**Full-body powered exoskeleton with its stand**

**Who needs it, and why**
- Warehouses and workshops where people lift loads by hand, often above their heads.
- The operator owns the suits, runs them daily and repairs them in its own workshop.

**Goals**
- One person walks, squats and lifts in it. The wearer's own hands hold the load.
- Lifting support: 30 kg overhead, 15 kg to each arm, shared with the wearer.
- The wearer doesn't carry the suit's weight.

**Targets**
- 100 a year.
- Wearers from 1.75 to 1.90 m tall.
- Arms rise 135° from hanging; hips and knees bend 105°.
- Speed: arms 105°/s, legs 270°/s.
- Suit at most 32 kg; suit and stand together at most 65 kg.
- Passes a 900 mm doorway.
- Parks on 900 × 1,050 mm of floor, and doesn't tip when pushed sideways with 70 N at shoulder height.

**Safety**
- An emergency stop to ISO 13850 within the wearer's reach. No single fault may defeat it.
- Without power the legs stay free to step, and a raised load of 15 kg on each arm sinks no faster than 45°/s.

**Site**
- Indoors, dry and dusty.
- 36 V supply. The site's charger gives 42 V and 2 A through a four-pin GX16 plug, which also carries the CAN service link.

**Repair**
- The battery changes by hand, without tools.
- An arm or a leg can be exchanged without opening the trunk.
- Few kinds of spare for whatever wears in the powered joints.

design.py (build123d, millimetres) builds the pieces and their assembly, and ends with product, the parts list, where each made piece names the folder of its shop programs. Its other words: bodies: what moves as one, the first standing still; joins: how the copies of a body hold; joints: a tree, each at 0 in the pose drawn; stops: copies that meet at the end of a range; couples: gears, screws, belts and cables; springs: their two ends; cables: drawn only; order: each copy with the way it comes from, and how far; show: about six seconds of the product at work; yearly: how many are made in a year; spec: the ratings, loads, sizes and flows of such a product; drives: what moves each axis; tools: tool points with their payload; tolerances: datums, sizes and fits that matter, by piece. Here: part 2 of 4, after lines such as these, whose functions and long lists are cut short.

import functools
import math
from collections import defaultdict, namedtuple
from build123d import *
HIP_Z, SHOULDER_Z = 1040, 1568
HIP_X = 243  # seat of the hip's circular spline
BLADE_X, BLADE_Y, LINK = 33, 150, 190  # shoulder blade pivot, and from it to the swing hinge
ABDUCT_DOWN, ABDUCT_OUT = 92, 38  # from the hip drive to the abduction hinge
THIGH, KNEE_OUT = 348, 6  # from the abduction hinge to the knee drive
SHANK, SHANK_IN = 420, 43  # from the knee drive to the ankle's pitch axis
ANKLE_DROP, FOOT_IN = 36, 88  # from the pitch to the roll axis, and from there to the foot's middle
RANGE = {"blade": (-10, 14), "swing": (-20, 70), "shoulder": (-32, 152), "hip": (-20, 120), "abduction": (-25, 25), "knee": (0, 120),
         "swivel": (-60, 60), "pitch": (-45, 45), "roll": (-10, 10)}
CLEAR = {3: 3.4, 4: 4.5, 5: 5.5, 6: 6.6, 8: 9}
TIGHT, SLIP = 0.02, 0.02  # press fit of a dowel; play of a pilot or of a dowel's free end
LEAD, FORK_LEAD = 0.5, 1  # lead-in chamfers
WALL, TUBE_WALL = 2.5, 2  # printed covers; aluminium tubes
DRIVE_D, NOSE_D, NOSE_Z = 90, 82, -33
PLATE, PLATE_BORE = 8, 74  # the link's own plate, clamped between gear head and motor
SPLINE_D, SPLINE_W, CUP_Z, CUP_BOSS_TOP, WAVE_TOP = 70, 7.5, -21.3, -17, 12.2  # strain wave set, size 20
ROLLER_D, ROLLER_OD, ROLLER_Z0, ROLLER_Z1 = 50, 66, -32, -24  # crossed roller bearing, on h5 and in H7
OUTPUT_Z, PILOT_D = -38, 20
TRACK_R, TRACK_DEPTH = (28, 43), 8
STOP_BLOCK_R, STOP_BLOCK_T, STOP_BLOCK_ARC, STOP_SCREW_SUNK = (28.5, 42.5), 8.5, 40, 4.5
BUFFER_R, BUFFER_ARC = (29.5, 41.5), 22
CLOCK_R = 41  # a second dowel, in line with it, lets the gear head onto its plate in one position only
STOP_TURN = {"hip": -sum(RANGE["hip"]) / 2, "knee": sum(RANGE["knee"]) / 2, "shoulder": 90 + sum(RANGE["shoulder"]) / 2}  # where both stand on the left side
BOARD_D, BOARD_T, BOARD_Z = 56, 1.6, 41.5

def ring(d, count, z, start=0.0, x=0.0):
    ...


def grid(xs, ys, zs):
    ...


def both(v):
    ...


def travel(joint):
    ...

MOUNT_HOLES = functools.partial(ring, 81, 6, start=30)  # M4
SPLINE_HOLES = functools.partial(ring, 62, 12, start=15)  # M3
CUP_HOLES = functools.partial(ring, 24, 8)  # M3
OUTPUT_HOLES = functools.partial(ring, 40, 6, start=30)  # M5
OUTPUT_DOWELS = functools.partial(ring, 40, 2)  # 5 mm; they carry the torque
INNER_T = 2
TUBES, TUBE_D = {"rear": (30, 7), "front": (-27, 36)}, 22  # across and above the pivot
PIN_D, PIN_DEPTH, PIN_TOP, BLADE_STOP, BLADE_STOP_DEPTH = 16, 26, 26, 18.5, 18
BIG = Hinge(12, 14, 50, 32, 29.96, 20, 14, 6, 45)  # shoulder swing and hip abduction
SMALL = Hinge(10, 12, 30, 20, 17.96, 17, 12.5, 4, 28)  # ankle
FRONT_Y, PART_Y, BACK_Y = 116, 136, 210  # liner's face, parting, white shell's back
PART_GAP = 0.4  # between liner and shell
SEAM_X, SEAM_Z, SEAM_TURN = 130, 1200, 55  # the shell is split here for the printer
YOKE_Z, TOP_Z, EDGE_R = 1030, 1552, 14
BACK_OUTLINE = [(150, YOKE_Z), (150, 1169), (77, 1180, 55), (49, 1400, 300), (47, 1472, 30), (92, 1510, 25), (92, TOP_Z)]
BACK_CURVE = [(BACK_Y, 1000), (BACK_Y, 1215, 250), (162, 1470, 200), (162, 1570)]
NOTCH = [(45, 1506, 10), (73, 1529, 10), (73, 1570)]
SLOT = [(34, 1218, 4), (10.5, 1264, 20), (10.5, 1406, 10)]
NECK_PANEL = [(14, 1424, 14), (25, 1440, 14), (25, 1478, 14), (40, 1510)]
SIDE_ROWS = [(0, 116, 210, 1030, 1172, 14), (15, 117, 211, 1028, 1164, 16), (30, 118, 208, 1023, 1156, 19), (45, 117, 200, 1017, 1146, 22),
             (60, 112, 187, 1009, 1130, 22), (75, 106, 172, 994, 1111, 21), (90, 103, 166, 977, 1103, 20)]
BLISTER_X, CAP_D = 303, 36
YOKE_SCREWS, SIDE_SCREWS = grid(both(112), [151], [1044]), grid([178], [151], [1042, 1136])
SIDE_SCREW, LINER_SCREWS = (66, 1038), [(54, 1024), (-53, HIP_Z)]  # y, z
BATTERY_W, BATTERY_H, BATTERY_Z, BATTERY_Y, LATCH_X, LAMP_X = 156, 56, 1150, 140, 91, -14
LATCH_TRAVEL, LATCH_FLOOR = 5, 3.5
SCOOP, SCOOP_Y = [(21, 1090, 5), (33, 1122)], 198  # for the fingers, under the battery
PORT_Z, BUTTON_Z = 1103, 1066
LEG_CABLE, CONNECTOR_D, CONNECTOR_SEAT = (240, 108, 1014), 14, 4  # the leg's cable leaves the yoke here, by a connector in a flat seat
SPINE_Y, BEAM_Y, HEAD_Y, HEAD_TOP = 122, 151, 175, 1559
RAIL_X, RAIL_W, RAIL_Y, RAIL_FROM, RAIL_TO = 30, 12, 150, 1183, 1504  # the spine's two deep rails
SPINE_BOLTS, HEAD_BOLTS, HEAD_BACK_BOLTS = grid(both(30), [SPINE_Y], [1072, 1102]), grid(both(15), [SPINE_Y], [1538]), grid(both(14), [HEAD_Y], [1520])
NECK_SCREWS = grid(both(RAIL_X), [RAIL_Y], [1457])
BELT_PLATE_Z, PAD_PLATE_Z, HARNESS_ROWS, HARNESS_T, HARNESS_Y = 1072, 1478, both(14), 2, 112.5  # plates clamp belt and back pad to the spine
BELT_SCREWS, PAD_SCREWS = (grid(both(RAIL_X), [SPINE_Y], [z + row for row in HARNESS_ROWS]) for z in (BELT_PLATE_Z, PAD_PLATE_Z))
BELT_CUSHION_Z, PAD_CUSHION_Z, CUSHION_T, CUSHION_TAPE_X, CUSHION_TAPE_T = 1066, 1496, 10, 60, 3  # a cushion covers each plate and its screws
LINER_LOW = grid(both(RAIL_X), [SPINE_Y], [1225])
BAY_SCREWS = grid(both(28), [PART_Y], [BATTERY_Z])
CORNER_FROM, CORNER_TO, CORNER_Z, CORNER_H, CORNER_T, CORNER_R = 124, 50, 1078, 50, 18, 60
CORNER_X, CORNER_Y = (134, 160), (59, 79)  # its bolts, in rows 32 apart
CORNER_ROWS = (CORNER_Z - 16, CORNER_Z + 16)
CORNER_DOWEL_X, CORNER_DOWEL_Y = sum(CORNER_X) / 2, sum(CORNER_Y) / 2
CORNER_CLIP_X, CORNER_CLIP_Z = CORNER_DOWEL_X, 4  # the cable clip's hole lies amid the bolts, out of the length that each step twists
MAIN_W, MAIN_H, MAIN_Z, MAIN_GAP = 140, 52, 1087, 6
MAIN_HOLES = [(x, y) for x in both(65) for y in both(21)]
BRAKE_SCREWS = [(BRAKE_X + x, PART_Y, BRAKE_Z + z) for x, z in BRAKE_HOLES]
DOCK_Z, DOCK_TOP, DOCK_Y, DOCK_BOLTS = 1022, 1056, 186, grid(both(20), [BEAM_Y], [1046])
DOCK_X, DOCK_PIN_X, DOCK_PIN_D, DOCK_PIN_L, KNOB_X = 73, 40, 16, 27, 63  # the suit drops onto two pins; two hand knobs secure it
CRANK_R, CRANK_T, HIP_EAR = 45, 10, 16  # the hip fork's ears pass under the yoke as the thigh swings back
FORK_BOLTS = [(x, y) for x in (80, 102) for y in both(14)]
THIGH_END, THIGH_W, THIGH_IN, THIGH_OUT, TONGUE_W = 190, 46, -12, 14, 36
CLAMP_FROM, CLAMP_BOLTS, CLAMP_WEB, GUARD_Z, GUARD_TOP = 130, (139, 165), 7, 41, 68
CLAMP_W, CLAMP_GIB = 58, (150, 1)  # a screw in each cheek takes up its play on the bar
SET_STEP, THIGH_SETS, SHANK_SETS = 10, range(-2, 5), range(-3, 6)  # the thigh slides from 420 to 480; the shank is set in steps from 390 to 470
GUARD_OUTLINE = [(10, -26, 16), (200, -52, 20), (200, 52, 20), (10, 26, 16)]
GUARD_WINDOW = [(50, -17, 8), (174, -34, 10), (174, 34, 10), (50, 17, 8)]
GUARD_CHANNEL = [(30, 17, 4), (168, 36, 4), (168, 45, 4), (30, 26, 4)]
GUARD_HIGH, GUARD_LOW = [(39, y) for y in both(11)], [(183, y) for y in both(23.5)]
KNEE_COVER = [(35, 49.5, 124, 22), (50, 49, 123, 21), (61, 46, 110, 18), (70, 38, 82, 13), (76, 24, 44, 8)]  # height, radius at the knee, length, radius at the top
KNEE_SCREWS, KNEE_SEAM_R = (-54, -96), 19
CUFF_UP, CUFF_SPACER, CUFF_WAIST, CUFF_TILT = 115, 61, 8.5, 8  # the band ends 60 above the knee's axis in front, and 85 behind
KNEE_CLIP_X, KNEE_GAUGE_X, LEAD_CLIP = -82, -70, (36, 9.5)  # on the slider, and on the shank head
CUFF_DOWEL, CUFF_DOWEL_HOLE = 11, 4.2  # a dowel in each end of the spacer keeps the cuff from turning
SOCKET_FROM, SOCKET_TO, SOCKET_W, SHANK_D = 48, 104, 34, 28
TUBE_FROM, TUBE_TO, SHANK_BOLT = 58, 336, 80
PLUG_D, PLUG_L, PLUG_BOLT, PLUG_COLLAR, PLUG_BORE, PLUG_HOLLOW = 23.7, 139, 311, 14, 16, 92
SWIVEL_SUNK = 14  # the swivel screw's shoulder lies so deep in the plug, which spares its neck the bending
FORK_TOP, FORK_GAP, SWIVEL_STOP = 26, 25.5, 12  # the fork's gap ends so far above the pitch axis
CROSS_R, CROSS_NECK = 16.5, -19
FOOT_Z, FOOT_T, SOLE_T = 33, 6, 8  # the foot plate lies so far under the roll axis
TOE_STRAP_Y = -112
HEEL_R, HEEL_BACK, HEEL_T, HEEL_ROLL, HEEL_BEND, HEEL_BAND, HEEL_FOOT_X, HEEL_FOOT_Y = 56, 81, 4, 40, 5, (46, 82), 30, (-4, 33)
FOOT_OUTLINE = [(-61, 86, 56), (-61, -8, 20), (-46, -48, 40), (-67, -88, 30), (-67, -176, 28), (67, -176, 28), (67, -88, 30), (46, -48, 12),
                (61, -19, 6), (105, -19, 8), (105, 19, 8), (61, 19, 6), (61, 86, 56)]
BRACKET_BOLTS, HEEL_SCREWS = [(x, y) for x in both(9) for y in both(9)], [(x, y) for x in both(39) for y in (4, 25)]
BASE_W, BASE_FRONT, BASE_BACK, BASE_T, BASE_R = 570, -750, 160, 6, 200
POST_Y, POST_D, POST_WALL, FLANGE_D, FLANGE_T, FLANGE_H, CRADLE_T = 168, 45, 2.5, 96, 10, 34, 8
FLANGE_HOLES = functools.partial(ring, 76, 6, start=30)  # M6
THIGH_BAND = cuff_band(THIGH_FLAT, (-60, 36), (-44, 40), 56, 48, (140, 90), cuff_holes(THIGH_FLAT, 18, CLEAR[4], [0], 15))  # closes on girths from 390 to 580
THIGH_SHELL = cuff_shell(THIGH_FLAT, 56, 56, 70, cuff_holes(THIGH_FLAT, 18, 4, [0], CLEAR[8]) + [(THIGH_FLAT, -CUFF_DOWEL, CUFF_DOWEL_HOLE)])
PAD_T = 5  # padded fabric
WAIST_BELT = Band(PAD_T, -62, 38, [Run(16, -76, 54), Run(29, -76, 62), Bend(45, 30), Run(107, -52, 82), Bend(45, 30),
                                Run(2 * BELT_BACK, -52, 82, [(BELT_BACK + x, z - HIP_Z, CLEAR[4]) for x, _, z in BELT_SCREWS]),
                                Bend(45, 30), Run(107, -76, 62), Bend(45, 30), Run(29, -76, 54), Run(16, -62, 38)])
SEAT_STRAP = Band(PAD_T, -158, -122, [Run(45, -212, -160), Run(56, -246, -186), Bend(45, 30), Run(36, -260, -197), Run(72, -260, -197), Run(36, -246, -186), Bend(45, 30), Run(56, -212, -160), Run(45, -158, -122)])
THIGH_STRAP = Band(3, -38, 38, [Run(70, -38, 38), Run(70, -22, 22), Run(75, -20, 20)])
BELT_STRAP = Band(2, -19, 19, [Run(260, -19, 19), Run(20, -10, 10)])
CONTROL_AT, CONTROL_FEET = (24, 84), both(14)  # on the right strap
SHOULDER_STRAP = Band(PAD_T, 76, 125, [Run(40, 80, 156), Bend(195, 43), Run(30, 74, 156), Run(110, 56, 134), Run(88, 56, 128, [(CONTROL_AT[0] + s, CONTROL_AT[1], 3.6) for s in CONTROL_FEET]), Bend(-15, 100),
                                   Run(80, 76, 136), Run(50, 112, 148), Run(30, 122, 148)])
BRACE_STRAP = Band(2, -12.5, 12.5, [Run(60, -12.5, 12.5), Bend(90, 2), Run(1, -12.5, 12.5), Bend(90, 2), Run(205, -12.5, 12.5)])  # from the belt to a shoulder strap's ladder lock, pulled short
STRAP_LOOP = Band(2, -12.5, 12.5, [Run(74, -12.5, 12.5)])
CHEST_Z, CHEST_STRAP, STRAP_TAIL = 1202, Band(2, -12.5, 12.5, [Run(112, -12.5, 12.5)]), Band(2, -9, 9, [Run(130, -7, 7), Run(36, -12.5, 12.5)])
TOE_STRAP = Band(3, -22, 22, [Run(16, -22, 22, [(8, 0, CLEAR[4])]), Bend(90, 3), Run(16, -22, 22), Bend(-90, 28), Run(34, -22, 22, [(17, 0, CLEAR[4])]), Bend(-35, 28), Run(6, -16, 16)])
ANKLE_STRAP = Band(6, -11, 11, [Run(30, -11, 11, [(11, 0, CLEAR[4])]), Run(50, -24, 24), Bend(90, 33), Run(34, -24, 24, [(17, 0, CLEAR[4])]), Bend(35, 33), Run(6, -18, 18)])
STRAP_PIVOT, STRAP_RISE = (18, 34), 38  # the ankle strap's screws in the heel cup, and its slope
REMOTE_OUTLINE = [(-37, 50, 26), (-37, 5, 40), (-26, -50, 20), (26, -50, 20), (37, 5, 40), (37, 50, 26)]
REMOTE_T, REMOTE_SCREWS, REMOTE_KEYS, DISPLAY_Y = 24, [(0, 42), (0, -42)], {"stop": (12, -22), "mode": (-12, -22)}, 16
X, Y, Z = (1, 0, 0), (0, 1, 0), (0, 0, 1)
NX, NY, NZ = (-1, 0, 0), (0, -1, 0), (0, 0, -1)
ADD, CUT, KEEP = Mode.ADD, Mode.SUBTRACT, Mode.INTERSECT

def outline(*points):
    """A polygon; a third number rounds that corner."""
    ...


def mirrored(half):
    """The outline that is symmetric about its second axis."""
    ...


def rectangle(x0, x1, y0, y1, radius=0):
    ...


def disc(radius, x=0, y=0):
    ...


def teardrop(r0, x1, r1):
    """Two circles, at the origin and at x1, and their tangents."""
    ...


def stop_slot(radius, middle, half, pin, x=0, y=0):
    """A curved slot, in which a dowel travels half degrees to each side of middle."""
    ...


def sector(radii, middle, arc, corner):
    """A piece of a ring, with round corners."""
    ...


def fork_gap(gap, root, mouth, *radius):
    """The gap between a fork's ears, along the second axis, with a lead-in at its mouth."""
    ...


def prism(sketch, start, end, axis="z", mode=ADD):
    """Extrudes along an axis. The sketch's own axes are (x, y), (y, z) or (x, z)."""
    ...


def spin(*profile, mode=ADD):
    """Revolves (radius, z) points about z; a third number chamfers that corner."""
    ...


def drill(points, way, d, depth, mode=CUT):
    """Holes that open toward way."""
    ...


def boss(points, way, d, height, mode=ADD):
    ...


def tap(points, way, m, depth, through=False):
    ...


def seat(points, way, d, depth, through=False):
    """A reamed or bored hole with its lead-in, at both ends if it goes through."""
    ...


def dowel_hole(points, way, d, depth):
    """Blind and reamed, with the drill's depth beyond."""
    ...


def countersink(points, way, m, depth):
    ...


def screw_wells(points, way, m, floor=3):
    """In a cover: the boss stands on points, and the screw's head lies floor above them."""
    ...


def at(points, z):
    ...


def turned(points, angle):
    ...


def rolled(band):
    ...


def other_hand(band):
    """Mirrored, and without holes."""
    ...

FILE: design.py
# ================================================================ frame of the torso, drawn in place
def make_spine():
    inner, outer = RAIL_X - RAIL_W / 2, RAIL_X + RAIL_W / 2
    with BuildPart() as spine:
        prism(mirrored([(42, 1040, 6), (42, RAIL_FROM, 30), (outer, RAIL_FROM + 30, 30), (outer, RAIL_TO, 9), (26, 1516, 9), (26, 1546, 5)]), SPINE_Y, RAIL_Y, "y")
        for half, z0, z1 in ((50, 1030, RAIL_FROM), (inner, RAIL_FROM, RAIL_TO), (50, RAIL_TO, 1550)):
            prism(rectangle(-half, half, z0, z1), PART_Y, RAIL_Y, "y", CUT)
        for half, z0, z1 in ((12, 1052, 1200), (inner - 1, 1216, 1350), (inner - 1, 1362, 1492)):
            prism(rectangle(-half, half, z0, z1, 11), SPINE_Y, PART_Y, "y", CUT)
        drill(SPINE_BOLTS + HEAD_BOLTS, NY, CLEAR[6], 14)
        drill(SPINE_BOLTS + HEAD_BOLTS, NY, 11, 6)
        tap([(x, SPINE_Y, z) for x, _, z in HEAD_BACK_BOLTS], NY, 6, 14, through=True)
        tap(BELT_SCREWS + [(x, SPINE_Y, z) for x, _, z in BAY_SCREWS], NY, 4, 14, through=True)
        tap(PAD_SCREWS + LINER_LOW, NY, 4, 11)
        tap(NECK_SCREWS, Y, 4, 9)
    return spine.part


def blade_stop(side):
    turn = math.radians(sum(RANGE["blade"]) / 2)
    return (side * (BLADE_X + BLADE_STOP * math.sin(turn)), BLADE_Y + BLADE_STOP * math.cos(turn), HEAD_TOP)


def make_spine_head():
    with BuildPart() as head:
        prism(mirrored([(43, 1510, 8), (68, 1531, 8), (68, HEAD_TOP, 3)]), PART_Y, HEAD_Y, "y")
        tap([(x, PART_Y, z) for x, _, z in HEAD_BOLTS], NY, 6, 14)
        drill(HEAD_BACK_BOLTS, Y, CLEAR[6], HEAD_Y - PART_Y)
        drill(HEAD_BACK_BOLTS, Y, 11, 6)
        seat(grid(both(BLADE_X), [BLADE_Y], [HEAD_TOP]), Z, PIN_D, PIN_DEPTH)
        dowel_hole([blade_stop(side) for side in both(1)], Z, 6, BLADE_STOP_DEPTH)
        for side in both(1):  # pockets behind the spine and the liner
            for x0, x1, z0, z1 in ((21, 40, 1514, 1529), (47, 64, 1535, 1551)):
                prism(rectangle(side * x0, side * x1, z0, z1, 6.5), PART_Y, HEAD_Y - 4, "y", CUT)
        drill([(0, BLADE_Y, HEAD_TOP)], Z, 17, 60)  # cables to the shoulders and the hand control
    return head.part


def plug_at(socket):
    """Where a cable leaves its plug on the main board."""
    return (socket[0], BEAM_Y + MAIN_GAP + 18, MAIN_Z - socket[1])


def main_holes(y):
    return [(x, y, MAIN_Z + z) for x, z in MAIN_HOLES]


def make_pelvic_beam():
    with BuildPart() as beam:
        prism(mirrored([(186, 1035, 5), (186, 1050, 5), (170, 1050, 9), (170, 1128, 9), (186, 1128, 5), (186, 1145, 7), (168, 1145, 7), (148, 1115, 12)]), PART_Y, BEAM_Y, "y")
        for x in both(97):
            prism(rectangle(x - 20, x + 20, 1058, 1100, 10), PART_Y, BEAM_Y, "y", CUT)
        prism(rectangle(-20, 20, 1056, 1104, 10), PART_Y, BEAM_Y, "y", CUT)
        corner = grid([s * x for s in both(1) for x in CORNER_X], [BEAM_Y], CORNER_ROWS)
        tap([(x, BEAM_Y, z) for x, _, z in SPINE_BOLTS] + corner + DOCK_BOLTS, Y, 6, BEAM_Y - PART_Y, through=True)
        tap(YOKE_SCREWS + [(s * x, y, z) for s in both(1) for x, y, z in SIDE_SCREWS], Y, 4, BEAM_Y - PART_Y, through=True)
        tap(main_holes(BEAM_Y) + [(x, BEAM_Y, z) for x, _, z in BRAKE_SCREWS], Y, 3, BEAM_Y - PART_Y, through=True)
        drill(grid(both(CORNER_DOWEL_X), [BEAM_Y], CORNER_ROWS), Y, 6 - TIGHT, BEAM_Y - PART_Y)
    return beam.part


def make_pelvic_corner():
    """Joins the beam's back to the hip plate's outside; z = 0 is its middle."""
    x, y, t, h = HIP_X + PLATE, BEAM_Y, CORNER_T, CORNER_H / 2
    with BuildPart() as corner:
        prism(outline((CORNER_FROM, y), (x, y, CORNER_R), (x, CORNER_TO), (x + t, CORNER_TO), (x + t, y + t, CORNER_R + t), (CORNER_FROM, y + t)), -h, h)
        drill(grid(CORNER_X, [y + t], both(16)), Y, CLEAR[6], t)
        drill(grid([x + t], CORNER_Y, both(16)), X, CLEAR[6], t)
        drill(grid([CORNER_DOWEL_X], [y + t], both(16)), Y, 6 + SLIP, t)
        drill(grid([x + t], [CORNER_DOWEL_Y], both(16)), X, 6 + SLIP, t)
        tap([(CORNER_CLIP_X, y + t, CORNER_CLIP_Z)], Y, 4, t, through=True)
    return corner.part


def plate_seat(*turns):
    """Takes a gear head that is turned by one of these angles."""
    seat([(0, 0, PLATE)], Z, PLATE_BORE, PLATE, through=True)
    drill(turned(MOUNT_HOLES(PLATE), turns[0]), Z, CLEAR[4], PLATE)
    for turn in turns:
        drill(turned([(CLOCK_R, 0, PLATE)], turn), Z, 4.1, PLATE)


def make_hip_plate():
    top = HIP_Z - CORNER_Z - CORNER_H / 2
    with BuildSketch() as plan:
        Circle(DRIVE_D / 2 + 1)
        add(outline((0, 0), (top, 46, 8), (top, 88, 5), (-4, 88, 10), (25, 60, 10), (25, 0)))
        add(rectangle(-6, 6, -58, 0, 5))
        fillet([v for v in plan.vertices() if abs(math.hypot(v.X, v.Y) - DRIVE_D / 2 - 1) < 0.01 and abs(v.Y) > 1], 6.5)
    with BuildPart() as plate:
        prism(plan.sketch, 0, PLATE)
        plate_seat(STOP_TURN["hip"])
        tap(grid([HIP_Z - z for z in CORNER_ROWS], CORNER_Y, [PLATE]), Z, 6, PLATE, through=True)
        drill(grid([HIP_Z - z for z in CORNER_ROWS], [CORNER_DOWEL_Y], [PLATE]), Z, 6 - TIGHT, PLATE)
        tap([(HIP_Z - z, y, PLATE) for y, z in (SIDE_SCREW, *LINER_SCREWS)], Z, 4, PLATE, through=True)
    return plate.part


def make_dock_block():
    with BuildPart() as block:
        prism(rectangle(-DOCK_X, DOCK_X, BEAM_Y, DOCK_Y, 4), DOCK_Z, DOCK_TOP)
        for side in both(1):
            for x, height in ((29, DOCK_PIN_L), (53, 12)):
                prism(rectangle(side * x, side * DOCK_X, BEAM_Y, DOCK_Y), DOCK_Z + height, DOCK_TOP, mode=CUT)
        prism(rectangle(-11, 11, DOCK_Z + 5, DOCK_TOP - 5, 7), BEAM_Y, DOCK_Y, "y", CUT)
        drill([(x, DOCK_Y, z) for x, _, z in DOCK_BOLTS], Y, CLEAR[6], DOCK_Y - BEAM_Y)
        drill([(x, DOCK_Y, z) for x, _, z in DOCK_BOLTS], Y, 11, 18)
        seat(grid(both(DOCK_PIN_X), [POST_Y], [DOCK_Z]), NZ, DOCK_PIN_D, DOCK_PIN_L)
        tap(grid(both(KNOB_X), [POST_Y], [DOCK_Z]), NZ, 8, 12, through=True)
    return block.part


def make_main_board():
    with BuildPart() as board:
        prism(rectangle(-MAIN_W / 2, MAIN_W / 2, -MAIN_H / 2, MAIN_H / 2), 0, BOARD_T)
        drill(at(MAIN_HOLES, BOARD_T), Z, 3.2, BOARD_T)
    return board.part


# ================================================================ white shells and grey liners, drawn in place
def back_layer(inset):
    """All that lies in front of the white shell's back, less inset."""
    return outline((100, BACK_CURVE[0][1]), *[(p[0] - inset, *p[1:]) for p in BACK_CURVE], (100, BACK_CURVE[-1][1]))


@functools.cache
def back_body(white, inset):
    """The middle of the shell or of the liner as a solid; with inset, the room in it."""
    with BuildSketch() as silhouette:
        add(mirrored(BACK_OUTLINE))
        if inset:
            offset(amount=-inset)
    past = 1 if inset else 0
    with BuildPart() as body:
        if white:
            prism(silhouette.sketch, PART_Y - past, BACK_Y + 5, "y")
            prism(back_layer(inset), -160, 160, "x", KEEP)
            rim = [e for e in body.edges() if min(v.Y for v in e.vertices()) > PART_Y + 5]
            skin = [e for e in rim if abs(abs(e.center().X) - BACK_OUTLINE[0][0] + inset) > 0.1 and abs(e.center().Z - TOP_Z + inset) > 0.1 and (abs(e.center().X) > 1 or e.center().Z < YOKE_Z + 5)]
        else:
            prism(silhouette.sketch, FRONT_Y + inset, PART_Y - PART_GAP + past, "y")
            skin = [e for e in body.faces().sort_by(Axis.Y)[0].edges() if abs(abs(e.center().X) - BACK_OUTLINE[0][0] + inset) > 0.1 and abs(e.center().Z - TOP_Z + inset) > 0.1]
        fillet(skin, EDGE_R - inset)
    return body.part


def middle_shell(white, z0, z1, bosses, d=12):
    """Hollows the part of the middle between two heights; the bosses stand on the frame."""
    with BuildPart() as room:
        add(back_body(white, WALL))
        boss(bosses, Y if white else NY, d, 100, CUT)
    add(back_body(white, 0))
    add(room.part, mode=CUT)
    prism(rectangle(-SEAM_X, SEAM_X, z0, z1), 100, 220, "y", KEEP)


def make_spine_shell():
    with BuildPart() as panel:  # sunk between the neck's screws
        prism(mirrored(NECK_PANEL), 150, 220, "y")
        prism(back_layer(0.7), -60, 60, "x", CUT)
    with BuildPart() as shell:
        middle_shell(True, SEAM_Z, TOP_Z + 1, NECK_SCREWS)
        add(panel.part, mode=CUT)
        prism(mirrored(NOTCH), 100, 220, "y", CUT)
        prism(mirrored(SLOT), 100, 220, "y", CUT)
        screw_wells(NECK_SCREWS, Y, 4, floor=4)
    return shell.part


def make_slot_insert():
    with BuildSketch() as flange:
        add(mirrored(SLOT))
        offset(amount=6)
    with BuildSketch() as face:
        add(mirrored(SLOT))
        offset(amount=-0.3)
    with BuildPart() as insert:
        prism(flange.sketch, 150, 220, "y")
        prism(back_layer(WALL), -60, 60, "x", KEEP)
        prism(face.sketch, 150, 220, "y")
        prism(back_layer(0.8), -60, 60, "x", KEEP)
        prism(back_layer(WALL + 1.8), -60, 60, "x", CUT)
    return insert.part


def battery_outline(more, radius=8):
    return rectangle(-BATTERY_W / 2 - more, BATTERY_W / 2 + more, BATTERY_Z - BATTERY_H / 2 - more, BATTERY_Z + BATTERY_H / 2 + more, radius + more)


def make_yoke_shell():
    slide = LATCH_X + LATCH_TRAVEL + 10.5
    with BuildPart() as shell:
        middle_shell(True, YOKE_Z - 1, SEAM_Z, YOKE_SCREWS)
        prism(shrunk(mirrored(SCOOP), -WALL), SCOOP_Y - WALL, BACK_Y, "y")
        prism(mirrored(SCOOP), SCOOP_Y, 220, "y", CUT)
        prism(rectangle(-40, 40, BATTERY_Z - BATTERY_H / 2 - 3.1, BATTERY_Z), 190, BACK_Y - WALL, "y", CUT)  # room for the bay
        prism(battery_outline(0.6), 190, 220, "y", CUT)
        prism(rectangle(-slide, slide, BATTERY_Z - 14.25, BATTERY_Z + 14.25, 2), 190, 220, "y", CUT)  # guides the latches
        drill([(0, SCOOP_Y, PORT_Z)], Y, 16.3, 5)
        drill([(0, BACK_Y, BUTTON_Z)], Y, 19.3, 5)
        prism(rectangle(-DOCK_X - 1, DOCK_X + 1, PART_Y - 1, DOCK_Y + 1), YOKE_Z - 1, YOKE_Z + 5, mode=CUT)  # the dock block comes through
        screw_wells(YOKE_SCREWS, Y, 4, floor=32)
    return shell.part


def make_spine_liner():
    with BuildPart() as liner:
        middle_shell(False, SEAM_Z, TOP_Z + 1, PAD_SCREWS + LINER_LOW, 13)
        boss(PAD_SCREWS, NY, CLEAR[4], 10, CUT)
        countersink([(x, FRONT_Y, z) for x, _, z in LINER_LOW], NY, 4, 10)
    return liner.part


def make_yoke_liner():
    with BuildPart() as liner:
        middle_shell(False, YOKE_Z - 1, SEAM_Z, BELT_SCREWS, 13)
        boss(BELT_SCREWS, NY, CLEAR[4], 10, CUT)
    return liner.part


def radial(angle, side=1):
    """An upright plane through the centre that the yoke's side wraps round; it faces the hip."""
    s, c = math.sin(math.radians(angle)), math.cos(math.radians(angle))
    return Plane((side * SEAM_X, 0, 0), x_dir=(side * s, c, 0), z_dir=(side * c, -s, 0))


def side_section(row, white, inset, low=None):
    """Half of the yoke's side, cut along a radius: from the parting outward or inward."""
    angle, inner, outer, z0, z1, edge = row
    way, edge = (1, edge - inset) if white else (-1, EDGE_R - inset)
    start, end, z0, z1 = PART_Y - way * bool(inset) - PART_GAP * (not white), (outer if white else inner) - way * inset, z0 + inset, z1 - inset
    return radial(angle) * outline((start, low or z0), (end, low) if low else (end, z0, edge), (end, z1, edge), (start, z1))


@functools.cache
def side_body(white, inset):
    with BuildPart() as body:
        loft([side_section(row, white, inset) for row in SIDE_ROWS])
        revolve(side_section(SIDE_ROWS[-1], white, inset, low=HIP_Z), Axis((0, 0, HIP_Z), X), 180)
        if inset:
            extrude(side_section(SIDE_ROWS[0], white, inset), amount=1, dir=NX)
    return body.part


@functools.cache
def side_shell():
    outside = [(HIP_X + PLATE, *SIDE_SCREW)]
    face = SEAM_X + SIDE_ROWS[-1][2]
    with BuildPart() as room:
        add(side_body(True, WALL))
        boss(SIDE_SCREWS, Y, 12, 100, CUT)
        boss(outside, X, 12, 100, CUT)
    with BuildPart() as shell:
        add(side_body(True, 0))
        loft([Plane((x, 0, HIP_Z), x_dir=Y, z_dir=X) * teardrop(r, tail, tip) for x, r, tail, tip in ((face - 8, 34, 74, 12), (BLISTER_X, 22, 44, 6))])
        add(room.part, mode=CUT)
        drill([(BLISTER_X, 0, HIP_Z)], X, CAP_D + 0.4, 2)
        drill([(BLISTER_X, 0, HIP_Z)], X, CAP_D - 8, 14)  # takes the cap's spigot
        screw_wells(SIDE_SCREWS, Y, 4, floor=32)
        screw_wells(outside, X, 4, floor=24)
        boss([LEG_CABLE], Z, 27, CONNECTOR_SEAT + 5)
        boss(at([LEG_CABLE], LEG_CABLE[2] + CONNECTOR_SEAT), Z, 22, 10, CUT)
        boss([LEG_CABLE], Z, CONNECTOR_D + 0.3, CONNECTOR_SEAT, CUT)
    return shell.part


def side_half(side, hip):
    """The corner is drawn in place; the part over the hip stands on the seam between them."""
    whole, seam = side_shell() if side > 0 else mirror(side_shell(), Plane.YZ, mode=Mode.PRIVATE), radial(SEAM_TURN, side)
    with BuildPart() as half:
        add(seam.location.inverse() * whole if hip else whole)
        split(bisect_by=Plane.XY if hip else seam, keep=Keep.TOP if hip else Keep.BOTTOM)
    return half.part


def make_left_corner_shell():
    return side_half(1, hip=False)


def make_right_corner_shell():
    return side_half(-1, hip=False)


def make_left_hip_shell():
    return side_half(1, hip=True)


def make_right_hip_shell():
    return side_half(-1, hip=True)


def make_left_side_liner():
    feet = [(HIP_X, y, z) for y, z in LINER_SCREWS]
    with BuildPart() as room:
        add(side_body(False, WALL))
        boss(feet, NX, 11, 60, CUT)
    with BuildPart() as liner:
        add(side_body(False, 0))
        add(room.part, mode=CUT)
        boss([(HIP_X, 0, HIP_Z)], NX, DRIVE_D + 1.5, 40, CUT)
        screw_wells(feet, NX, 4, floor=6)
    return liner.part


def make_right_side_liner():
    with BuildPart() as liner:
        add(mirror(make_left_side_liner(), Plane.YZ, mode=Mode.PRIVATE))
    return liner.part


def make_hip_cap():
    with BuildPart() as cap:
        spin((0, 1), (CAP_D / 2, 1, 1), (CAP_D / 2, -2), (CAP_D / 2 - 4.15, -2), (CAP_D / 2 - 4.15, -6, LEAD), (0, -6))
    return cap.part


# ================================================================ battery, drawn in place
PLUG_X, PACK_X, LID_Y, LEDGE_Y = 71, -1, BACK_Y - 1.5, BACK_Y - 3
# Flanged XT60 pair: half its width and length, its flange's, and its screws. The plug is sunk into the case; the socket floats behind the bay's floor
CONTACT, CONTACT_FLANGE, CONTACT_SCREWS = (4.15, 8.15), (5, 17.5), both(13.5)
PLUG_SUNK, PLUG_FLANGE, SOCKET_FLANGE, SOCKET_FLOAT = 5, 2.5, 3.8, 0.6
LID_SCREWS = grid([-70], [LID_Y], (BATTERY_Z - 18, BATTERY_Z + 18)) + grid([70], [LID_Y], (BATTERY_Z - 18, BATTERY_Z + 18))


def contact_outline(half, more=0, x=PLUG_X, z=BATTERY_Z):
    return rectangle(x - half[0] - more, x + half[0] + more, z - half[1] - more, z + half[1] + more, 1)


def contact_screws(y):
    return [(PLUG_X, y, BATTERY_Z + z) for z in CONTACT_SCREWS]


def make_battery_bay():
    with BuildPart() as bay:
        prism(battery_outline(2.8), PART_Y, LEDGE_Y, "y")
        for x in both(LATCH_X + 2):
            prism(rectangle(x - 14, x + 14, BATTERY_Z - 9, BATTERY_Z + 9, 3), PART_Y, LEDGE_Y, "y")
        prism(battery_outline(0.4), BATTERY_Y, BACK_Y, "y", CUT)
        prism(mirrored(SCOOP), SCOOP_Y, BACK_Y, "y", CUT)
        prism(contact_outline(CONTACT, SOCKET_FLOAT + 0.1), PART_Y, BATTERY_Y, "y", CUT)
        drill(contact_screws(BATTERY_Y), Y, 4, BATTERY_Y - PART_Y)
        countersink([(x, BATTERY_Y, z) for x, _, z in BAY_SCREWS], Y, 4, 4)
        drill(grid(both(LATCH_X), [LEDGE_Y], [BATTERY_Z]), Y, 4, 9)
    return bay.part


def make_battery_case():
    with BuildPart() as case:
        prism(battery_outline(0), BATTERY_Y, LID_Y, "y")
        prism(battery_outline(-2), BATTERY_Y + 2, LID_Y, "y", CUT)
        for x, y, z in LID_SCREWS:
            prism(rectangle(math.copysign(66, x), math.copysign(76.5, x), z - 4, z + 4), BATTERY_Y + 2, LID_Y, "y")
        drill(LID_SCREWS, Y, 2.3, 10)
        prism(rectangle(63.8, 76.5, BATTERY_Z - 22, BATTERY_Z + 22), BATTERY_Y + 2, BATTERY_Y + 14, "y")  # backs the plug's flange
        prism(contact_outline(CONTACT, 0.1), BATTERY_Y, BATTERY_Y + 14, "y", CUT)
        prism(contact_outline(CONTACT_FLANGE, 0.2), BATTERY_Y, BATTERY_Y + PLUG_SUNK, "y", CUT)
        drill(contact_screws(BATTERY_Y + PLUG_SUNK), NY, 2.3, 7.5)
        for x in both(BATTERY_W / 2):  # ledges for the latches
            prism(rectangle(x - 4, x + 4, BATTERY_Z - 10.3, BATTERY_Z + 10.3), LEDGE_Y, LID_Y, "y", CUT)
    return case.part


def make_battery_lid():
    with BuildPart() as lid:
        prism(battery_outline(0), LID_Y, LID_Y + 4, "y")
        prism(rectangle(-24, 24, BATTERY_Z - BATTERY_H / 2 - 4, BATTERY_Z, 2.5), LID_Y, LID_Y + 4, "y")  # lip to pull it by
        chamfer(lid.faces().sort_by(Axis.Y)[-1].edges(), 1)
        for x in both(BATTERY_W / 2):
            prism(rectangle(x - 4, x + 4, BATTERY_Z - 10.3, BATTERY_Z + 10.3), LID_Y, LID_Y + 4, "y", CUT)
        screw_wells(LID_SCREWS, Y, 3, floor=1.6)
        drill([(LAMP_X, LID_Y + 4, BATTERY_Z)], Y, 3.2, 4)
        prism(rectangle(-69, LAMP_X, BATTERY_Z - 1.1, BATTERY_Z + 1.1), LID_Y, LID_Y + 1.8, "y", CUT)  # groove for the lamp's lead
        prism(rectangle(-10, 10, BATTERY_Z - 10, BATTERY_Z + 10, 4), LID_Y + 3.2, LID_Y + 4, "y", CUT)  # thumb recess
    return lid.part


def make_battery_latch():
    """Its nose lies on the case's ledge, and it slides outward to free the pack; the origin is on its screw."""
    with BuildPart() as latch:
        prism(mirrored([(10, -16.7, 1), (10, -8), (14, -8, 1), (14, -2, 1), (8, -2), (8, 3), (14, 3, 1), (14, 10, 2)]), 0, 5)
        for width, length, z in ((4.3, 4, 0), (8.6, 8.6, LATCH_FLOOR)):
            with BuildSketch(mode=Mode.PRIVATE) as slot:
                with Locations((0, -LATCH_TRAVEL / 2)):
                    SlotOverall(LATCH_TRAVEL + length, width, rotation=90)
            prism(slot.sketch, z, 5, mode=CUT)
    return latch.part


# ================================================================ leg
def crank(plan, joint):
    """The disc on a drive's output, with the track for its stop."""
    prism(plan, OUTPUT_Z - CRANK_T, OUTPUT_Z)
    seat([(0, 0, OUTPUT_Z)], Z, PILOT_D, CRANK_T)
    drill(OUTPUT_HOLES(OUTPUT_Z), Z, CLEAR[5], CRANK_T)
    drill(OUTPUT_DOWELS(OUTPUT_Z), Z, 5 + SLIP, CRANK_T)
    prism(sector(TRACK_R, 180, travel(joint) + STOP_BLOCK_ARC + 2 * BUFFER_ARC, 3), OUTPUT_Z - TRACK_DEPTH, OUTPUT_Z, mode=CUT)


def stem(radius, end, half, corner, blend):
    with BuildSketch() as plan:
        Circle(radius)
        add(outline((0, -half), (end, -half, corner), (end, half, corner), (0, half)) if corner else rectangle(0, end, -half, half))
        fillet([v for v in plan.vertices() if abs(math.hypot(v.X, v.Y) - radius) < 0.01 and abs(abs(v.Y) - half) < 0.01], blend)
    return plan.sketch


def make_hip_crank():
    with BuildPart() as part:
        crank(stem(CRANK_R, ABDUCT_DOWN + BIG.nose, BIG.width / 2, 6, 30), "hip")
        drill(at(FORK_BOLTS, OUTPUT_Z), Z, CLEAR[6], CRANK_T)
        prism(rectangle(46, 70, -8, 8, 7), OUTPUT_Z - CRANK_T, OUTPUT_Z, mode=CUT)
    return part.part


def make_hip_fork():
    top, low, h = ABDUCT_DOWN - BIG.nose, ABDUCT_DOWN + BIG.nose, BIG.width / 2
    with BuildPart() as fork:
        side = [(BIG.nose, OUTPUT_Z), (BIG.nose, -21, 6), (13, -14, 10), (13, 16, 10), (HIP_EAR, 26, 10), (HIP_EAR, ABDUCT_OUT + HIP_EAR, HIP_EAR - 0.01)]
        prism(Pos(ABDUCT_DOWN, 0) * mirrored(side), -h, h, "y")
        prism(fork_gap(BIG.gap, ABDUCT_OUT - 26, ABDUCT_OUT + HIP_EAR, 6.5), top, low, "x", CUT)
        prism(rectangle(-17, 17, -18, 6, 7), top, low, "x", CUT)
        seat([(ABDUCT_DOWN, h, ABDUCT_OUT)], Y, BIG.pin + 0.02, BIG.width, through=True)
        prism(stop_slot(BIG.stop_r, -90, RANGE["abduction"][1], BIG.stop_d, ABDUCT_DOWN, ABDUCT_OUT), -h, h, "y", CUT)
        tap(at(FORK_BOLTS, OUTPUT_Z), NZ, 6, 12)
    return fork.part


def make_thigh_bar():
    """The origin is on the abduction hinge."""
    h, groove = THIGH_W / 2, TONGUE_W / 2 + 0.1
    with BuildSketch() as front:
        Circle(BIG.nose)
        add(rectangle(0, THIGH_END, THIGH_IN, THIGH_OUT))
        fillet([v for v in front.vertices() if 5 < v.X < BIG.nose - 1], 9)
    with BuildPart() as bar:
        prism(front.sketch, -h, h, "y")
        for y0, y1 in ((BIG.lug / 2, h), (-h, -BIG.lug / 2)):
            prism(rectangle(-30, 34, -30, 30), y0, y1, "y", CUT)
        prism(outline((50, -groove, 7), (THIGH_END + 1, -groove), (THIGH_END + 1, groove), (50, groove, 7)), THIGH_OUT - PLATE, THIGH_OUT, mode=CUT)
        prism(rectangle(CLAMP_FROM - 0.5, THIGH_END, -h, h), THIGH_OUT - 0.5, THIGH_OUT, mode=CUT)  # so the clamp bears on the slider alone
        prism(rectangle(38, 184, -17, 17, 8), THIGH_IN, THIGH_IN + 6, mode=CUT)
        prism(rectangle(56, 132, -17, 17, 8), THIGH_IN, THIGH_OUT, mode=CUT)
        seat([(0, BIG.lug / 2, 0)], Y, BIG.bush, BIG.lug, through=True)
        drill([(0, BIG.lug / 2, -BIG.stop_r)], Y, BIG.stop_d + SLIP, BIG.lug)
        tap(grid(CLAMP_BOLTS, [0], [THIGH_OUT - PLATE]), Z, 6, 18, through=True)
        tap(at(GUARD_HIGH, THIGH_OUT), Z, 4, 10)
    return bar.part


SLIDER_SLOT = (CLAMP_BOLTS[0] - THIGH - SET_STEP * THIGH_SETS[-1], CLAMP_BOLTS[1] - THIGH - SET_STEP * THIGH_SETS[0])


def make_thigh_slider():
    """Carries the knee drive, and slides under the clamp when its two screws are slackened. It is turned over for the right leg."""
    with BuildSketch() as slot:
        with Locations((sum(SLIDER_SLOT) / 2, 0)):
            SlotCenterToCenter(SLIDER_SLOT[1] - SLIDER_SLOT[0], CLEAR[6])
    with BuildPart() as slider:
        prism(Rot(0, 0, 180) * stem(DRIVE_D / 2 + 1, 265, TONGUE_W / 2, 7, 60), 0, PLATE)
        plate_seat(STOP_TURN["knee"])
        prism(slot.sketch, 0, PLATE, mode=CUT)
        drill([(-CUFF_UP, 0, PLATE)], Z, CLEAR[8], PLATE)
        drill(ring(2 * CUFF_DOWEL, 1, PLATE, 180 + CUFF_TILT, -CUFF_UP), Z, 4.1, PLATE)
        tap(grid([*KNEE_SCREWS, KNEE_CLIP_X], [0], [PLATE]), Z, 4, PLATE, through=True)
    return slider.part


def make_thigh_clamp():
    with BuildPart() as clamp:
        prism(rectangle(CLAMP_FROM, THIGH_END, *both(CLAMP_W / 2), 2), THIGH_IN, GUARD_Z)
        prism(rectangle(-THIGH_W / 2 - 0.15, THIGH_W / 2 + 0.15, THIGH_IN, THIGH_OUT), CLAMP_FROM, THIGH_END, "x", CUT)
        prism(Rot(0, 0, -90) * mirrored([(25.5, CLAMP_FROM), (25.5, 176, 6.5), (18, 176), (18, THIGH_END)]), THIGH_OUT + CLAMP_WEB, GUARD_Z, mode=CUT)
        drill(grid(CLAMP_BOLTS, [0], [THIGH_OUT + CLAMP_WEB]), Z, CLEAR[6], CLAMP_WEB)
        tap([(sum(CLAMP_BOLTS) / 2, 0, THIGH_OUT + CLAMP_WEB)], Z, 4, CLAMP_WEB, through=True)
        tap(at(GUARD_LOW, GUARD_Z), Z, 4, 10)
        for side in both(1):
            tap([(CLAMP_GIB[0], side * CLAMP_W / 2, CLAMP_GIB[1])], (0, side, 0), 5, 6, through=True)
    return clamp.part


def shrunk(sketch, by):
    with BuildSketch() as smaller:
        add(sketch)
        offset(amount=-by)
    return smaller.sketch


def make_thigh_cover():
    tub, panel = outline((25, -25, 12), (CLAMP_FROM - 0.5, -40, 6), (CLAMP_FROM - 0.5, 40, 6), (25, 25, 12)), shrunk(outline(*GUARD_WINDOW), 0.5)
    with BuildPart() as cover:
        prism(panel, GUARD_Z, GUARD_TOP - 8)
        fillet(cover.faces().sort_by(Axis.Z)[-1].edges(), 5)
        prism(tub, THIGH_OUT, GUARD_Z)
        prism(shrunk(tub, WALL), THIGH_OUT, GUARD_Z - WALL, mode=CUT)
        prism(shrunk(panel, WALL), THIGH_OUT, GUARD_TOP - 8 - WALL - 1, mode=CUT)
        boss(at(GUARD_HIGH, THIGH_OUT), Z, 11, GUARD_Z - THIGH_OUT)
        boss(at(GUARD_HIGH, THIGH_OUT), Z, CLEAR[4], 30, CUT)
        boss(grid(CLAMP_BOLTS, [0], [GUARD_Z]), Z, 6.5, GUARD_TOP, CUT)  # a hexagon key reaches the clamp's screws
        for y in both(30):  # the cable comes in at the rear one
            prism(rectangle(52, 72, THIGH_OUT - 8, THIGH_OUT + 14, 5), y - 10, y + 10, "y", CUT)
    return cover.part

def make_thigh_guard():
    with BuildPart() as horn:
        prism(outline((-12, 24, 3), (-2, 24, 3), (1, GUARD_Z), (24, GUARD_Z), (24, GUARD_TOP - 1), (2, GUARD_TOP - 1, 12), (-12, 46, 12)), -13, 13, "y")
    with BuildPart() as guard:
        prism(outline(*GUARD_OUTLINE), GUARD_Z, GUARD_TOP)
        prism(outline(*GUARD_WINDOW), GUARD_Z, GUARD_TOP, mode=CUT)
        fillet(guard.faces().sort_by(Axis.Z)[-1].edges(), 5)
        add(horn.part)
        for side in both(1):
            prism(outline(*[(x, side * y, r) for x, y, r in GUARD_CHANNEL]), GUARD_Z, GUARD_TOP - WALL - 1, mode=CUT)
        _, _, length, tip = KNEE_COVER[0]
        prism(disc(tip + 1, THIGH + SET_STEP * THIGH_SETS[0] - length), GUARD_Z, GUARD_TOP, mode=CUT)  # room for the knee cover at the shortest setting
        screw_wells(at(GUARD_HIGH + GUARD_LOW, GUARD_Z), Z, 4, floor=10)
    return guard.part


def make_knee_cover():
    posts = grid(KNEE_SCREWS, [0], [PLATE])
    with BuildPart() as room:
        loft([Plane.XY.offset(z - 1 if k == 0 else z - WALL * k / 4) * teardrop(a - WALL + k // 4, -length + k // 2, b - WALL + k // 4) for k, (z, a, length, b) in enumerate(KNEE_COVER)])
        boss(posts, Z, 13, 80, CUT)
        prism(rectangle(-160, KNEE_SCREWS[0], -1, 1), 0, 80, mode=CUT)  # rib
    with BuildPart() as cover:
        loft([Plane.XY.offset(z) * teardrop(a, -length, b) for z, a, length, b in KNEE_COVER])
        add(room.part, mode=CUT)
        boss(posts, Z, 13, KNEE_COVER[0][0] - PLATE)
        screw_wells(posts, Z, 4, floor=33)
        drill([(0, 0, KNEE_COVER[-1][0])], Z, 2 * KNEE_SEAM_R, 0.8)  # the seam round the hub, as a step for the printer
    return cover.part


def make_cuff_spacer():
    with BuildPart() as spacer:
        spin((0, 0), (16, 0, LEAD), (16, 7), (CUFF_WAIST, 16), (CUFF_WAIST, CUFF_SPACER - 16), (16, CUFF_SPACER - 7), (16, CUFF_SPACER, LEAD), (0, CUFF_SPACER))
        for z, way in ((0, NZ), (CUFF_SPACER, Z)):
            tap([(0, 0, z)], way, 8, 16)
            dowel_hole([(-CUFF_DOWEL, 0, z)], way, 4, 6)
    return spacer.part


def make_thigh_shell():
    return rolled(THIGH_SHELL)


def make_thigh_band():
    return rolled(THIGH_BAND)


def make_shank_head():
    h = SOCKET_W / 2
    with BuildPart() as head:
        crank(stem(CRANK_R, SOCKET_TO, h, 0, 16), "knee")
        prism(rectangle(SOCKET_FROM, SOCKET_TO, -h, h), -SHANK_IN - h, -SHANK_IN + h)
        seat([(SOCKET_TO, 0, -SHANK_IN)], X, SHANK_D + 0.15, SOCKET_TO - TUBE_FROM)
        drill([(SHANK_BOLT, h, -SHANK_IN)], Y, CLEAR[6], SOCKET_W)
        tap(grid(LEAD_CLIP[:1], both(LEAD_CLIP[1]), [OUTPUT_Z]), Z, 4, CRANK_T, through=True)
    return head.part


def make_shank_tube():
    with BuildPart() as tube:
        prism(disc(SHANK_D / 2), TUBE_FROM, TUBE_TO, "x")
        prism(disc(SHANK_D / 2 - TUBE_WALL), TUBE_FROM, TUBE_TO, "x", CUT)
        drill(grid((SHANK_BOLT, PLUG_BOLT), [SHANK_D / 2], [0]), Y, CLEAR[6], SHANK_D)
    return tube.part


def make_ankle_plug():
    """Slides in the shank tube; its row of holes sets the shank's length. z runs up from the swivel's face."""
    with BuildPart() as plug:
        spin((0, 0), (16.5, 0, LEAD), (16.5, PLUG_COLLAR, LEAD), (PLUG_D / 2, PLUG_COLLAR), (PLUG_D / 2, PLUG_L, 1),
             (PLUG_BORE / 2, PLUG_L), (PLUG_BORE / 2, PLUG_L - PLUG_HOLLOW + 2.9), (0, PLUG_L - PLUG_HOLLOW))
        seat([(0, 0, 0)], NZ, SMALL.pin, SWIVEL_SUNK)
        tap([(0, 0, SWIVEL_SUNK)], NZ, 8, 15.5)
        dowel_hole([(0, SWIVEL_STOP, 0)], NZ, 5, 11)
        drill(grid([0], [PLUG_D / 2], [SHANK - FORK_TOP - 14 - PLUG_BOLT + SET_STEP * k for k in SHANK_SETS]), Y, CLEAR[6], PLUG_D)
    return plug.part


def make_ankle_fork():
    """The origin is on the pitch axis, which runs along x; z is up."""
    h, top = SMALL.width / 2, FORK_TOP + 13
    with BuildPart() as fork:
        prism(outline((-h - 1, top, 2), (-h - 1, -h - 1, h + 0.99), (h + 1, -h - 1, h + 0.99), (h + 1, top, 2)), -h, h, "x")
        prism(fork_gap(SMALL.gap, FORK_GAP, -h - 1), -20, 20, "y", CUT)
        seat([(h, 0, 0)], X, SMALL.pin + 0.02, SMALL.width, through=True)
        prism(stop_slot(SMALL.stop_r, 90, RANGE["pitch"][1], SMALL.stop_d), -h, h, "x", CUT)
        seat([(0, 0, top)], Z, SMALL.bush, top - FORK_GAP, through=True)
        prism(stop_slot(SWIVEL_STOP, 90, RANGE["swivel"][1], 5), top - 4.5, top, mode=CUT)
    return fork.part


def make_ankle_cross():
    h, r, low = SMALL.lug / 2, CROSS_R, -ANKLE_DROP - CROSS_R
    with BuildPart() as cross:
        prism(mirrored([(h, low - 1), (h, -17, 6.5), (r, -7.5, 14), (r, r, r - 0.01)]), -r - 1, r + 1, "x")
        prism(mirrored([(r, low, r - 0.01), (r, -29, 14), (h, CROSS_NECK - 2, 6.5), (h, r + 1)]), -r - 1, r + 1, "y", KEEP)
        seat([(h, 0, 0)], X, SMALL.bush, SMALL.lug, through=True)
        seat([(0, h, -ANKLE_DROP)], Y, SMALL.bush, SMALL.lug, through=True)
        drill([(h, 0, SMALL.stop_r)], X, SMALL.stop_d + SLIP, SMALL.lug)
        drill([(0, h, -ANKLE_DROP - SMALL.stop_r)], Y, SMALL.stop_d + SLIP, SMALL.lug)
    return cross.part


def make_foot_bracket():
    """The origin is on the roll axis, which runs along y."""
    h = SMALL.width / 2
    with BuildPart() as bracket:
        prism(outline((-h, -FOOT_Z), (h, -FOOT_Z), (h, 13, 12), (-h, 13, 12)), -h, h, "y")
        prism(fork_gap(SMALL.gap, -18, 13), -h, h, "x", CUT)
        seat([(0, h, 0)], Y, SMALL.pin + 0.02, SMALL.width, through=True)
        prism(stop_slot(SMALL.stop_r, -90, RANGE["roll"][1], SMALL.stop_d), -h, h, "y", CUT)
        tap(at(BRACKET_BOLTS, -FOOT_Z), NZ, 5, 9)
    return bracket.part


TOE_SCREWS = [(x, TOE_STRAP_Y) for x in both(59)]
FOOT_BOLTS = [(FOOT_IN + x, y) for x, y in BRACKET_BOLTS]


def make_foot_plate():
    """One plate serves both feet, turned over; the origin is under the foot's middle."""
    with BuildPart() as plate:
        prism(outline(*FOOT_OUTLINE), 0, FOOT_T)
        drill(at(FOOT_BOLTS, FOOT_T), Z, CLEAR[5], FOOT_T)
        tap(at(TOE_SCREWS + HEEL_SCREWS, FOOT_T), Z, 4, FOOT_T, through=True)
        prism(rectangle(-44, 44, -160, -112, 12), 0, FOOT_T, mode=CUT)
    return plate.part


def make_sole():
    with BuildPart() as sole:
        prism(outline(*FOOT_OUTLINE), 0, SOLE_T)
        drill(at(FOOT_BOLTS, SOLE_T), Z, 10, SOLE_T)  # it runs on under the bracket, so that the leg's load goes straight to the floor
    return sole.part


def heel_side(low):
    """The flat of a side wall, down to low."""
    (front, rear), (under, top), end = HEEL_FOOT_Y, HEEL_BAND, HEEL_BACK - HEEL_ROLL
    return outline((front, low), (rear, low), (rear, under, 7), (end, under), (end, top), (30, top, 20), (front, 42, 14))


def make_heel_cup():
    r, out, bend = HEEL_R, HEEL_R + HEEL_T, HEEL_BEND + HEEL_T
    with BuildPart() as cup:
        prism(mirrored([(out, 0), (out, HEEL_BACK + HEEL_T, HEEL_ROLL + HEEL_T)]), *HEEL_BAND)
        prism(mirrored([(r, 0), (r, HEEL_BACK, HEEL_ROLL)]), *HEEL_BAND, mode=CUT)
        prism(rectangle(-out, out, 0, HEEL_BACK - HEEL_ROLL), *HEEL_BAND, mode=CUT)
        prism(heel_side(bend + 1), r, out, "x")
        prism(outline((HEEL_FOOT_X, 0), (out, 0, bend), (out, bend + 1), (r, bend + 1), (r, HEEL_T, HEEL_BEND), (HEEL_FOOT_X, HEEL_T)), *HEEL_FOOT_Y, "y")
        mirror(about=Plane.YZ)
        countersink(at(HEEL_SCREWS, HEEL_T), Z, 4, HEEL_T)
        drill([(out, *STRAP_PIVOT)], X, CLEAR[4], 2 * out)
    return cup.part


def make_toe_strap():
    return rolled(TOE_STRAP)


def make_ankle_strap():
    return rolled(ANKLE_STRAP)


# ================================================================ harness and hand control
def make_back_pad():
    with BuildPart() as pad:
        prism(mirrored([(62, 1438, 20), (100, 1490, 30), (100, 1556, 14)]), 0, PAD_T)
        drill([(x, z, PAD_T) for x, _, z in PAD_SCREWS], Z, CLEAR[4], PAD_T)
    return pad.part


def make_cushion():
    with BuildPart() as cushion:
        prism(rectangle(-70, 70, -50, 50, 14), 0, CUSHION_T)
    return cushion.part


def make_harness_plate():
    with BuildPart() as plate:
        prism(rectangle(-50, 50, -24, 24, 12), 0, HARNESS_T)
        prism(rectangle(-20, 20, -13, 13, 8), 0, HARNESS_T, mode=CUT)
        drill(grid(both(RAIL_X), HARNESS_ROWS, [HARNESS_T]), Z, CLEAR[4], HARNESS_T)
    return plate.part


def make_waist_belt():
    return rolled(WAIST_BELT)


def make_seat_strap():
    return rolled(SEAT_STRAP)


def make_thigh_strap():
    return rolled(THIGH_STRAP)


def make_belt_strap():
    return rolled(BELT_STRAP)


def make_right_shoulder_strap():
    return rolled(SHOULDER_STRAP)


def make_left_shoulder_strap():
    return rolled(other_hand(SHOULDER_STRAP))


def make_brace_strap():
    return rolled(BRACE_STRAP)


def make_strap_loop():
    return rolled(STRAP_LOOP)


def make_chest_strap():
    return rolled(CHEST_STRAP)


def make_strap_tail():
    return rolled(STRAP_TAIL)


def make_control_case():
    plan = outline(*REMOTE_OUTLINE)
    with BuildPart() as case:
        prism(plan, 0, REMOTE_T)
        prism(shrunk(plan, WALL), WALL, REMOTE_T, mode=CUT)
        boss(at(REMOTE_SCREWS, 0), Z, 8, REMOTE_T)
        drill(at(REMOTE_SCREWS, REMOTE_T), Z, 2.3, 10)
        drill([(-10, 51, 14)], Y, 7, 6)
        boss(grid([0], CONTROL_FEET, [0]), Z, 8, 9)
        prism(rectangle(-1, 1, -49, 49), 0, 9)  # rib
        drill(grid([0], CONTROL_FEET, [9]), Z, 2.3, 9)
    return case.part


def make_control_lid():
    with BuildPart() as lid:
        prism(outline(*REMOTE_OUTLINE), 0, 4)
        chamfer(lid.faces().sort_by(Axis.Z)[-1].edges(), 1.5)
        prism(rectangle(-19, 19, DISPLAY_Y - 8, DISPLAY_Y + 8, 2), 0, 4, mode=CUT)
        for key, d in (("stop", 16.3), ("mode", 12.3)):
            drill([(*REMOTE_KEYS[key], 4)], Z, d, 4)
        screw_wells(at(REMOTE_SCREWS, 0), Z, 3, floor=1.6)
    return lid.part


# ================================================================ stand; the origin is under the post
def make_base_plate():
    with BuildPart() as plate:
        prism(rectangle(-BASE_W / 2, BASE_W / 2, BASE_FRONT, BASE_BACK, BASE_R), 0, BASE_T)
        tap(FLANGE_HOLES(BASE_T), Z, 6, BASE_T, through=True)
    return plate.part


def make_post_flange():
    bore = POST_D / 2 + 0.15
    with BuildPart() as flange:
        spin((19, 0), (FLANGE_D / 2, 0), (FLANGE_D / 2, FLANGE_T, 1), (28, FLANGE_T), (28, FLANGE_H, 1), (bore, FLANGE_H, LEAD), (bore, 4), (19, 4))
        drill(FLANGE_HOLES(FLANGE_T), Z, CLEAR[6], FLANGE_T)
    return flange.part


POST_FROM, POST_TO = BASE_T + 4, DOCK_Z - CRADLE_T


def make_post():
    with BuildPart() as post:
        prism(disc(POST_D / 2), POST_FROM, POST_TO)
        prism(disc(POST_D / 2 - POST_WALL), POST_FROM, POST_TO, mode=CUT)
    return post.part


def make_cradle():
    with BuildPart() as cradle:
        prism(rectangle(-DOCK_X - 5, DOCK_X + 5, -30, 30, 10), 0, CRADLE_T)
        drill(grid(both(DOCK_PIN_X) + both(KNOB_X), [0], [CRADLE_T]), Z, CLEAR[8], CRADLE_T)
    return cradle.part


def make_dock_pin():
    r = DOCK_PIN_D / 2 - 0.1
    with BuildPart() as pin:
        spin((0, 0), (r, 0, 0.3), (r, DOCK_PIN_L), (r - 3, DOCK_PIN_L + 6), (0, DOCK_PIN_L + 6))
        tap([(0, 0, 0)], NZ, 8, 14)
    return pin.part


# ================================================================ bought parts, modelled simply
HEADS = {"ISO4762": {3: (5.5, 3), 4: (7, 4), 5: (8.5, 5), 6: (10, 6), 8: (13, 8)}, "ISO7380": {3: (5.7, 1.65), 4: (7.6, 2.2), 5: (9.5, 2.75), 6: (10.5, 3.3), 8: (14, 4.4)},
         "ISO10642": {3: (6.72, 1.86), 4: (8.96, 2.48), 6: (13.44, 3.72)}}


def socket(z, across, depth):
    with BuildSketch() as hexagon:
        RegularPolygon(across / 2, 6, major_radius=False)
    prism(hexagon.sketch, z - depth, z, mode=CUT)


def make_screw(standard, m, length):
    r = m / 2
    with BuildPart() as screw:
        if standard == "ISO4026":
            spin((0, -length), (r, -length, 0.12 * m), (r, 0), (0, 0))
            socket(0, r, length / 3)
        elif standard == "ISO7380-2":
            spin((0, -length), (r, -length, 0.12 * m), (r, 0), (4.7, 0), (4.7, 0.8), (3.3, 0.8), (1.7, 2.2), (0, 2.2))
            socket(2.2, 2.5, 1.3)
        elif standard == "TAPPING":
            spin((0, -length), (0.3, -length), (r, 2.3 - length), (r, 0), (2.75, 0), (2.75, 2.2, 1), (0, 2.2))
            socket(2.2, 2, 1.2)
        else:
            d, k = HEADS[standard][m]
            head = {"ISO4762": [(r, 0), (d / 2, 0), (d / 2, k, 0.08 * m), (0, k)], "ISO7380": [(r, 0), (d / 2, 0), (d / 2, 0.15 * k), (0.38 * d, 0.68 * k), (0.22 * d, k), (0, k)],
                    "ISO10642": [(r, -k), (d / 2, 0), (0, 0)]}[standard]
            spin((0, -length), (r, -length, 0.12 * m), *head)
            socket(head[-1][1], (0.8 if standard == "ISO4762" else 0.6) * m, 0.55 * k)
    return screw.part


def make_ring(bore, outside, width, edge=0.0):
    """Washers, spacers, magnets, pins and the rings of ball bearings."""
    corner = (edge,) if edge else ()
    with BuildPart() as part:
        spin((bore / 2, 0), (outside / 2, 0, *corner), (outside / 2, width, *corner), (bore / 2, width))
    return part.part


def make_nut(m, across, flats, height):
    """With the collar of a nylon insert, if it is higher than its flats."""
    with BuildSketch() as hexagon:
        RegularPolygon(across / 2, 6, major_radius=False)
    with BuildPart() as nut:
        prism(hexagon.sketch, 0, flats)
        if height > flats:
            spin((0, flats), (0.47 * across, flats), (0.47 * across, height, 0.07 * across), (0, height))
        boss([(0, 0, 0)], Z, m, height, CUT)
    return nut.part


def make_insert():
    with BuildPart() as insert:
        spin((1.5, -4), (2, -4), (2, 0), (1.5, 0))
    return insert.part


def make_shoulder_screw(d, length, m, thread, head, k):
    """ISO 7379; z = 0 is the shoulder's end."""
    with BuildPart() as screw:
        spin((0, -thread), (m / 2, -thread, 0.8), (m / 2, 0), (d / 2 - 0.015, 0, 0.3), (d / 2 - 0.015, length), (head / 2, length), (head / 2, length + k, 0.8), (0, length + k))
        socket(length + k, d / 2, 0.6 * k)
    return screw.part


def make_hand_knob():
    with BuildPart() as knob:
        spin((0, -20), (4, -20, 1), (4, 0), (8, 0), (8, 10), (16, 10, 1), (16, 21, 2), (0, 21))
        boss(ring(37, 6, 9), Z, 11, 13, CUT)
    return knob.part


def make_bush(bore, length, flange):
    """The flange lies on z = 0, the sleeve below it."""
    with BuildPart() as bush:
        spin((bore / 2 + 0.015, 1), (flange / 2, 1), (flange / 2, 0), (bore / 2 + 1, 0), (bore / 2 + 1, 1 - length, 0.4), (bore / 2 + 0.015, 1 - length))
    return bush.part


def make_grommet():
    with BuildPart() as grommet:
        spin((4, 2, 0.4), (8, 2, 0.7), (8, 0), (6, 0), (6, -INNER_T), (8, -INNER_T), (8, -INNER_T - 2, 0.7), (4, -INNER_T - 2, 0.4))
    return grommet.part


def make_tube_plug(for_cable):
    """Its ribs are 0.6 wider than the tube's bore. The cable's has no lid."""
    r = TUBE_D / 2 - TUBE_WALL
    ribs = [p for z in (-9.6, -7.2, -4.8, -2.4) for p in ((r - 1.2, z), (r + 0.3, z), (r + 0.3, z + 0.9), (r - 1.2, z + 0.9))]
    mouth = [(r - 2.4, 2, 1)] if for_cable else [(0, 2), (0, 0), (r - 2.4, 0)]
    with BuildPart() as plug:
        spin((r - 2.4, -11), (r - 1.2, -11), *ribs, (r - 1.2, 0), (TUBE_D / 2, 0), (TUBE_D / 2, 2, 1), *mouth)
    return plug.part


def make_circular_spline():
    with BuildPart() as spline:
        spin((25.45, 0), (SPLINE_D / 2, 0, 0.7), (SPLINE_D / 2, SPLINE_W, 0.7), (25.45, SPLINE_W))
        drill(SPLINE_HOLES(SPLINE_W), Z, 3.5, SPLINE_W)
    return spline.part


def make_flexspline():
    with BuildPart() as cup:
        spin((8, CUP_Z), (16, CUP_Z), (16, -21), (22.8, -21), (24.9, -18.9), (24.9, -0.6), (25.2, 0), (25.2, SPLINE_W), (24.3, SPLINE_W), (24.3, -18.6), (22.5, -20.4), (16, -20.4), (16, CUP_BOSS_TOP), (8, CUP_BOSS_TOP))
        drill(CUP_HOLES(CUP_BOSS_TOP), Z, 3.5, 5)
    return cup.part


def make_wave_generator():
    with BuildPart() as plug:
        spin((4.5, 0), (24.1, 0), (24.1, 7.2), (22.2, 7.2), (22.2, 5), (19.4, 5), (19.4, 7.2), (10.45, 7.2), (10.45, WAVE_TOP), (4.5, WAVE_TOP))
        prism(rectangle(-1.5, 1.5, 0, 5.9), 0, WAVE_TOP, mode=CUT)
    return plug.part


def make_roller_ring(outer):
    p, c = (ROLLER_D + ROLLER_OD) / 4, (ROLLER_Z1 - ROLLER_Z0) / 2
    with BuildPart() as part:
        if outer:
            spin((p + 0.25, 0), (ROLLER_OD / 2, 0, LEAD), (ROLLER_OD / 2, 2 * c, LEAD), (p + 0.25, 2 * c), (p + 0.25, c + 2.2), (p + 2.45, c), (p + 0.25, c - 2.2))
        else:
            spin((ROLLER_D / 2, 0, LEAD), (p - 0.25, 0), (p - 0.25, c - 2.2), (p, c - 2.2), (p + 2.2, c), (p, c + 2.2), (p - 0.25, c + 2.2), (p - 0.25, 2 * c), (ROLLER_D / 2, 2 * c, LEAD))
    return part.part
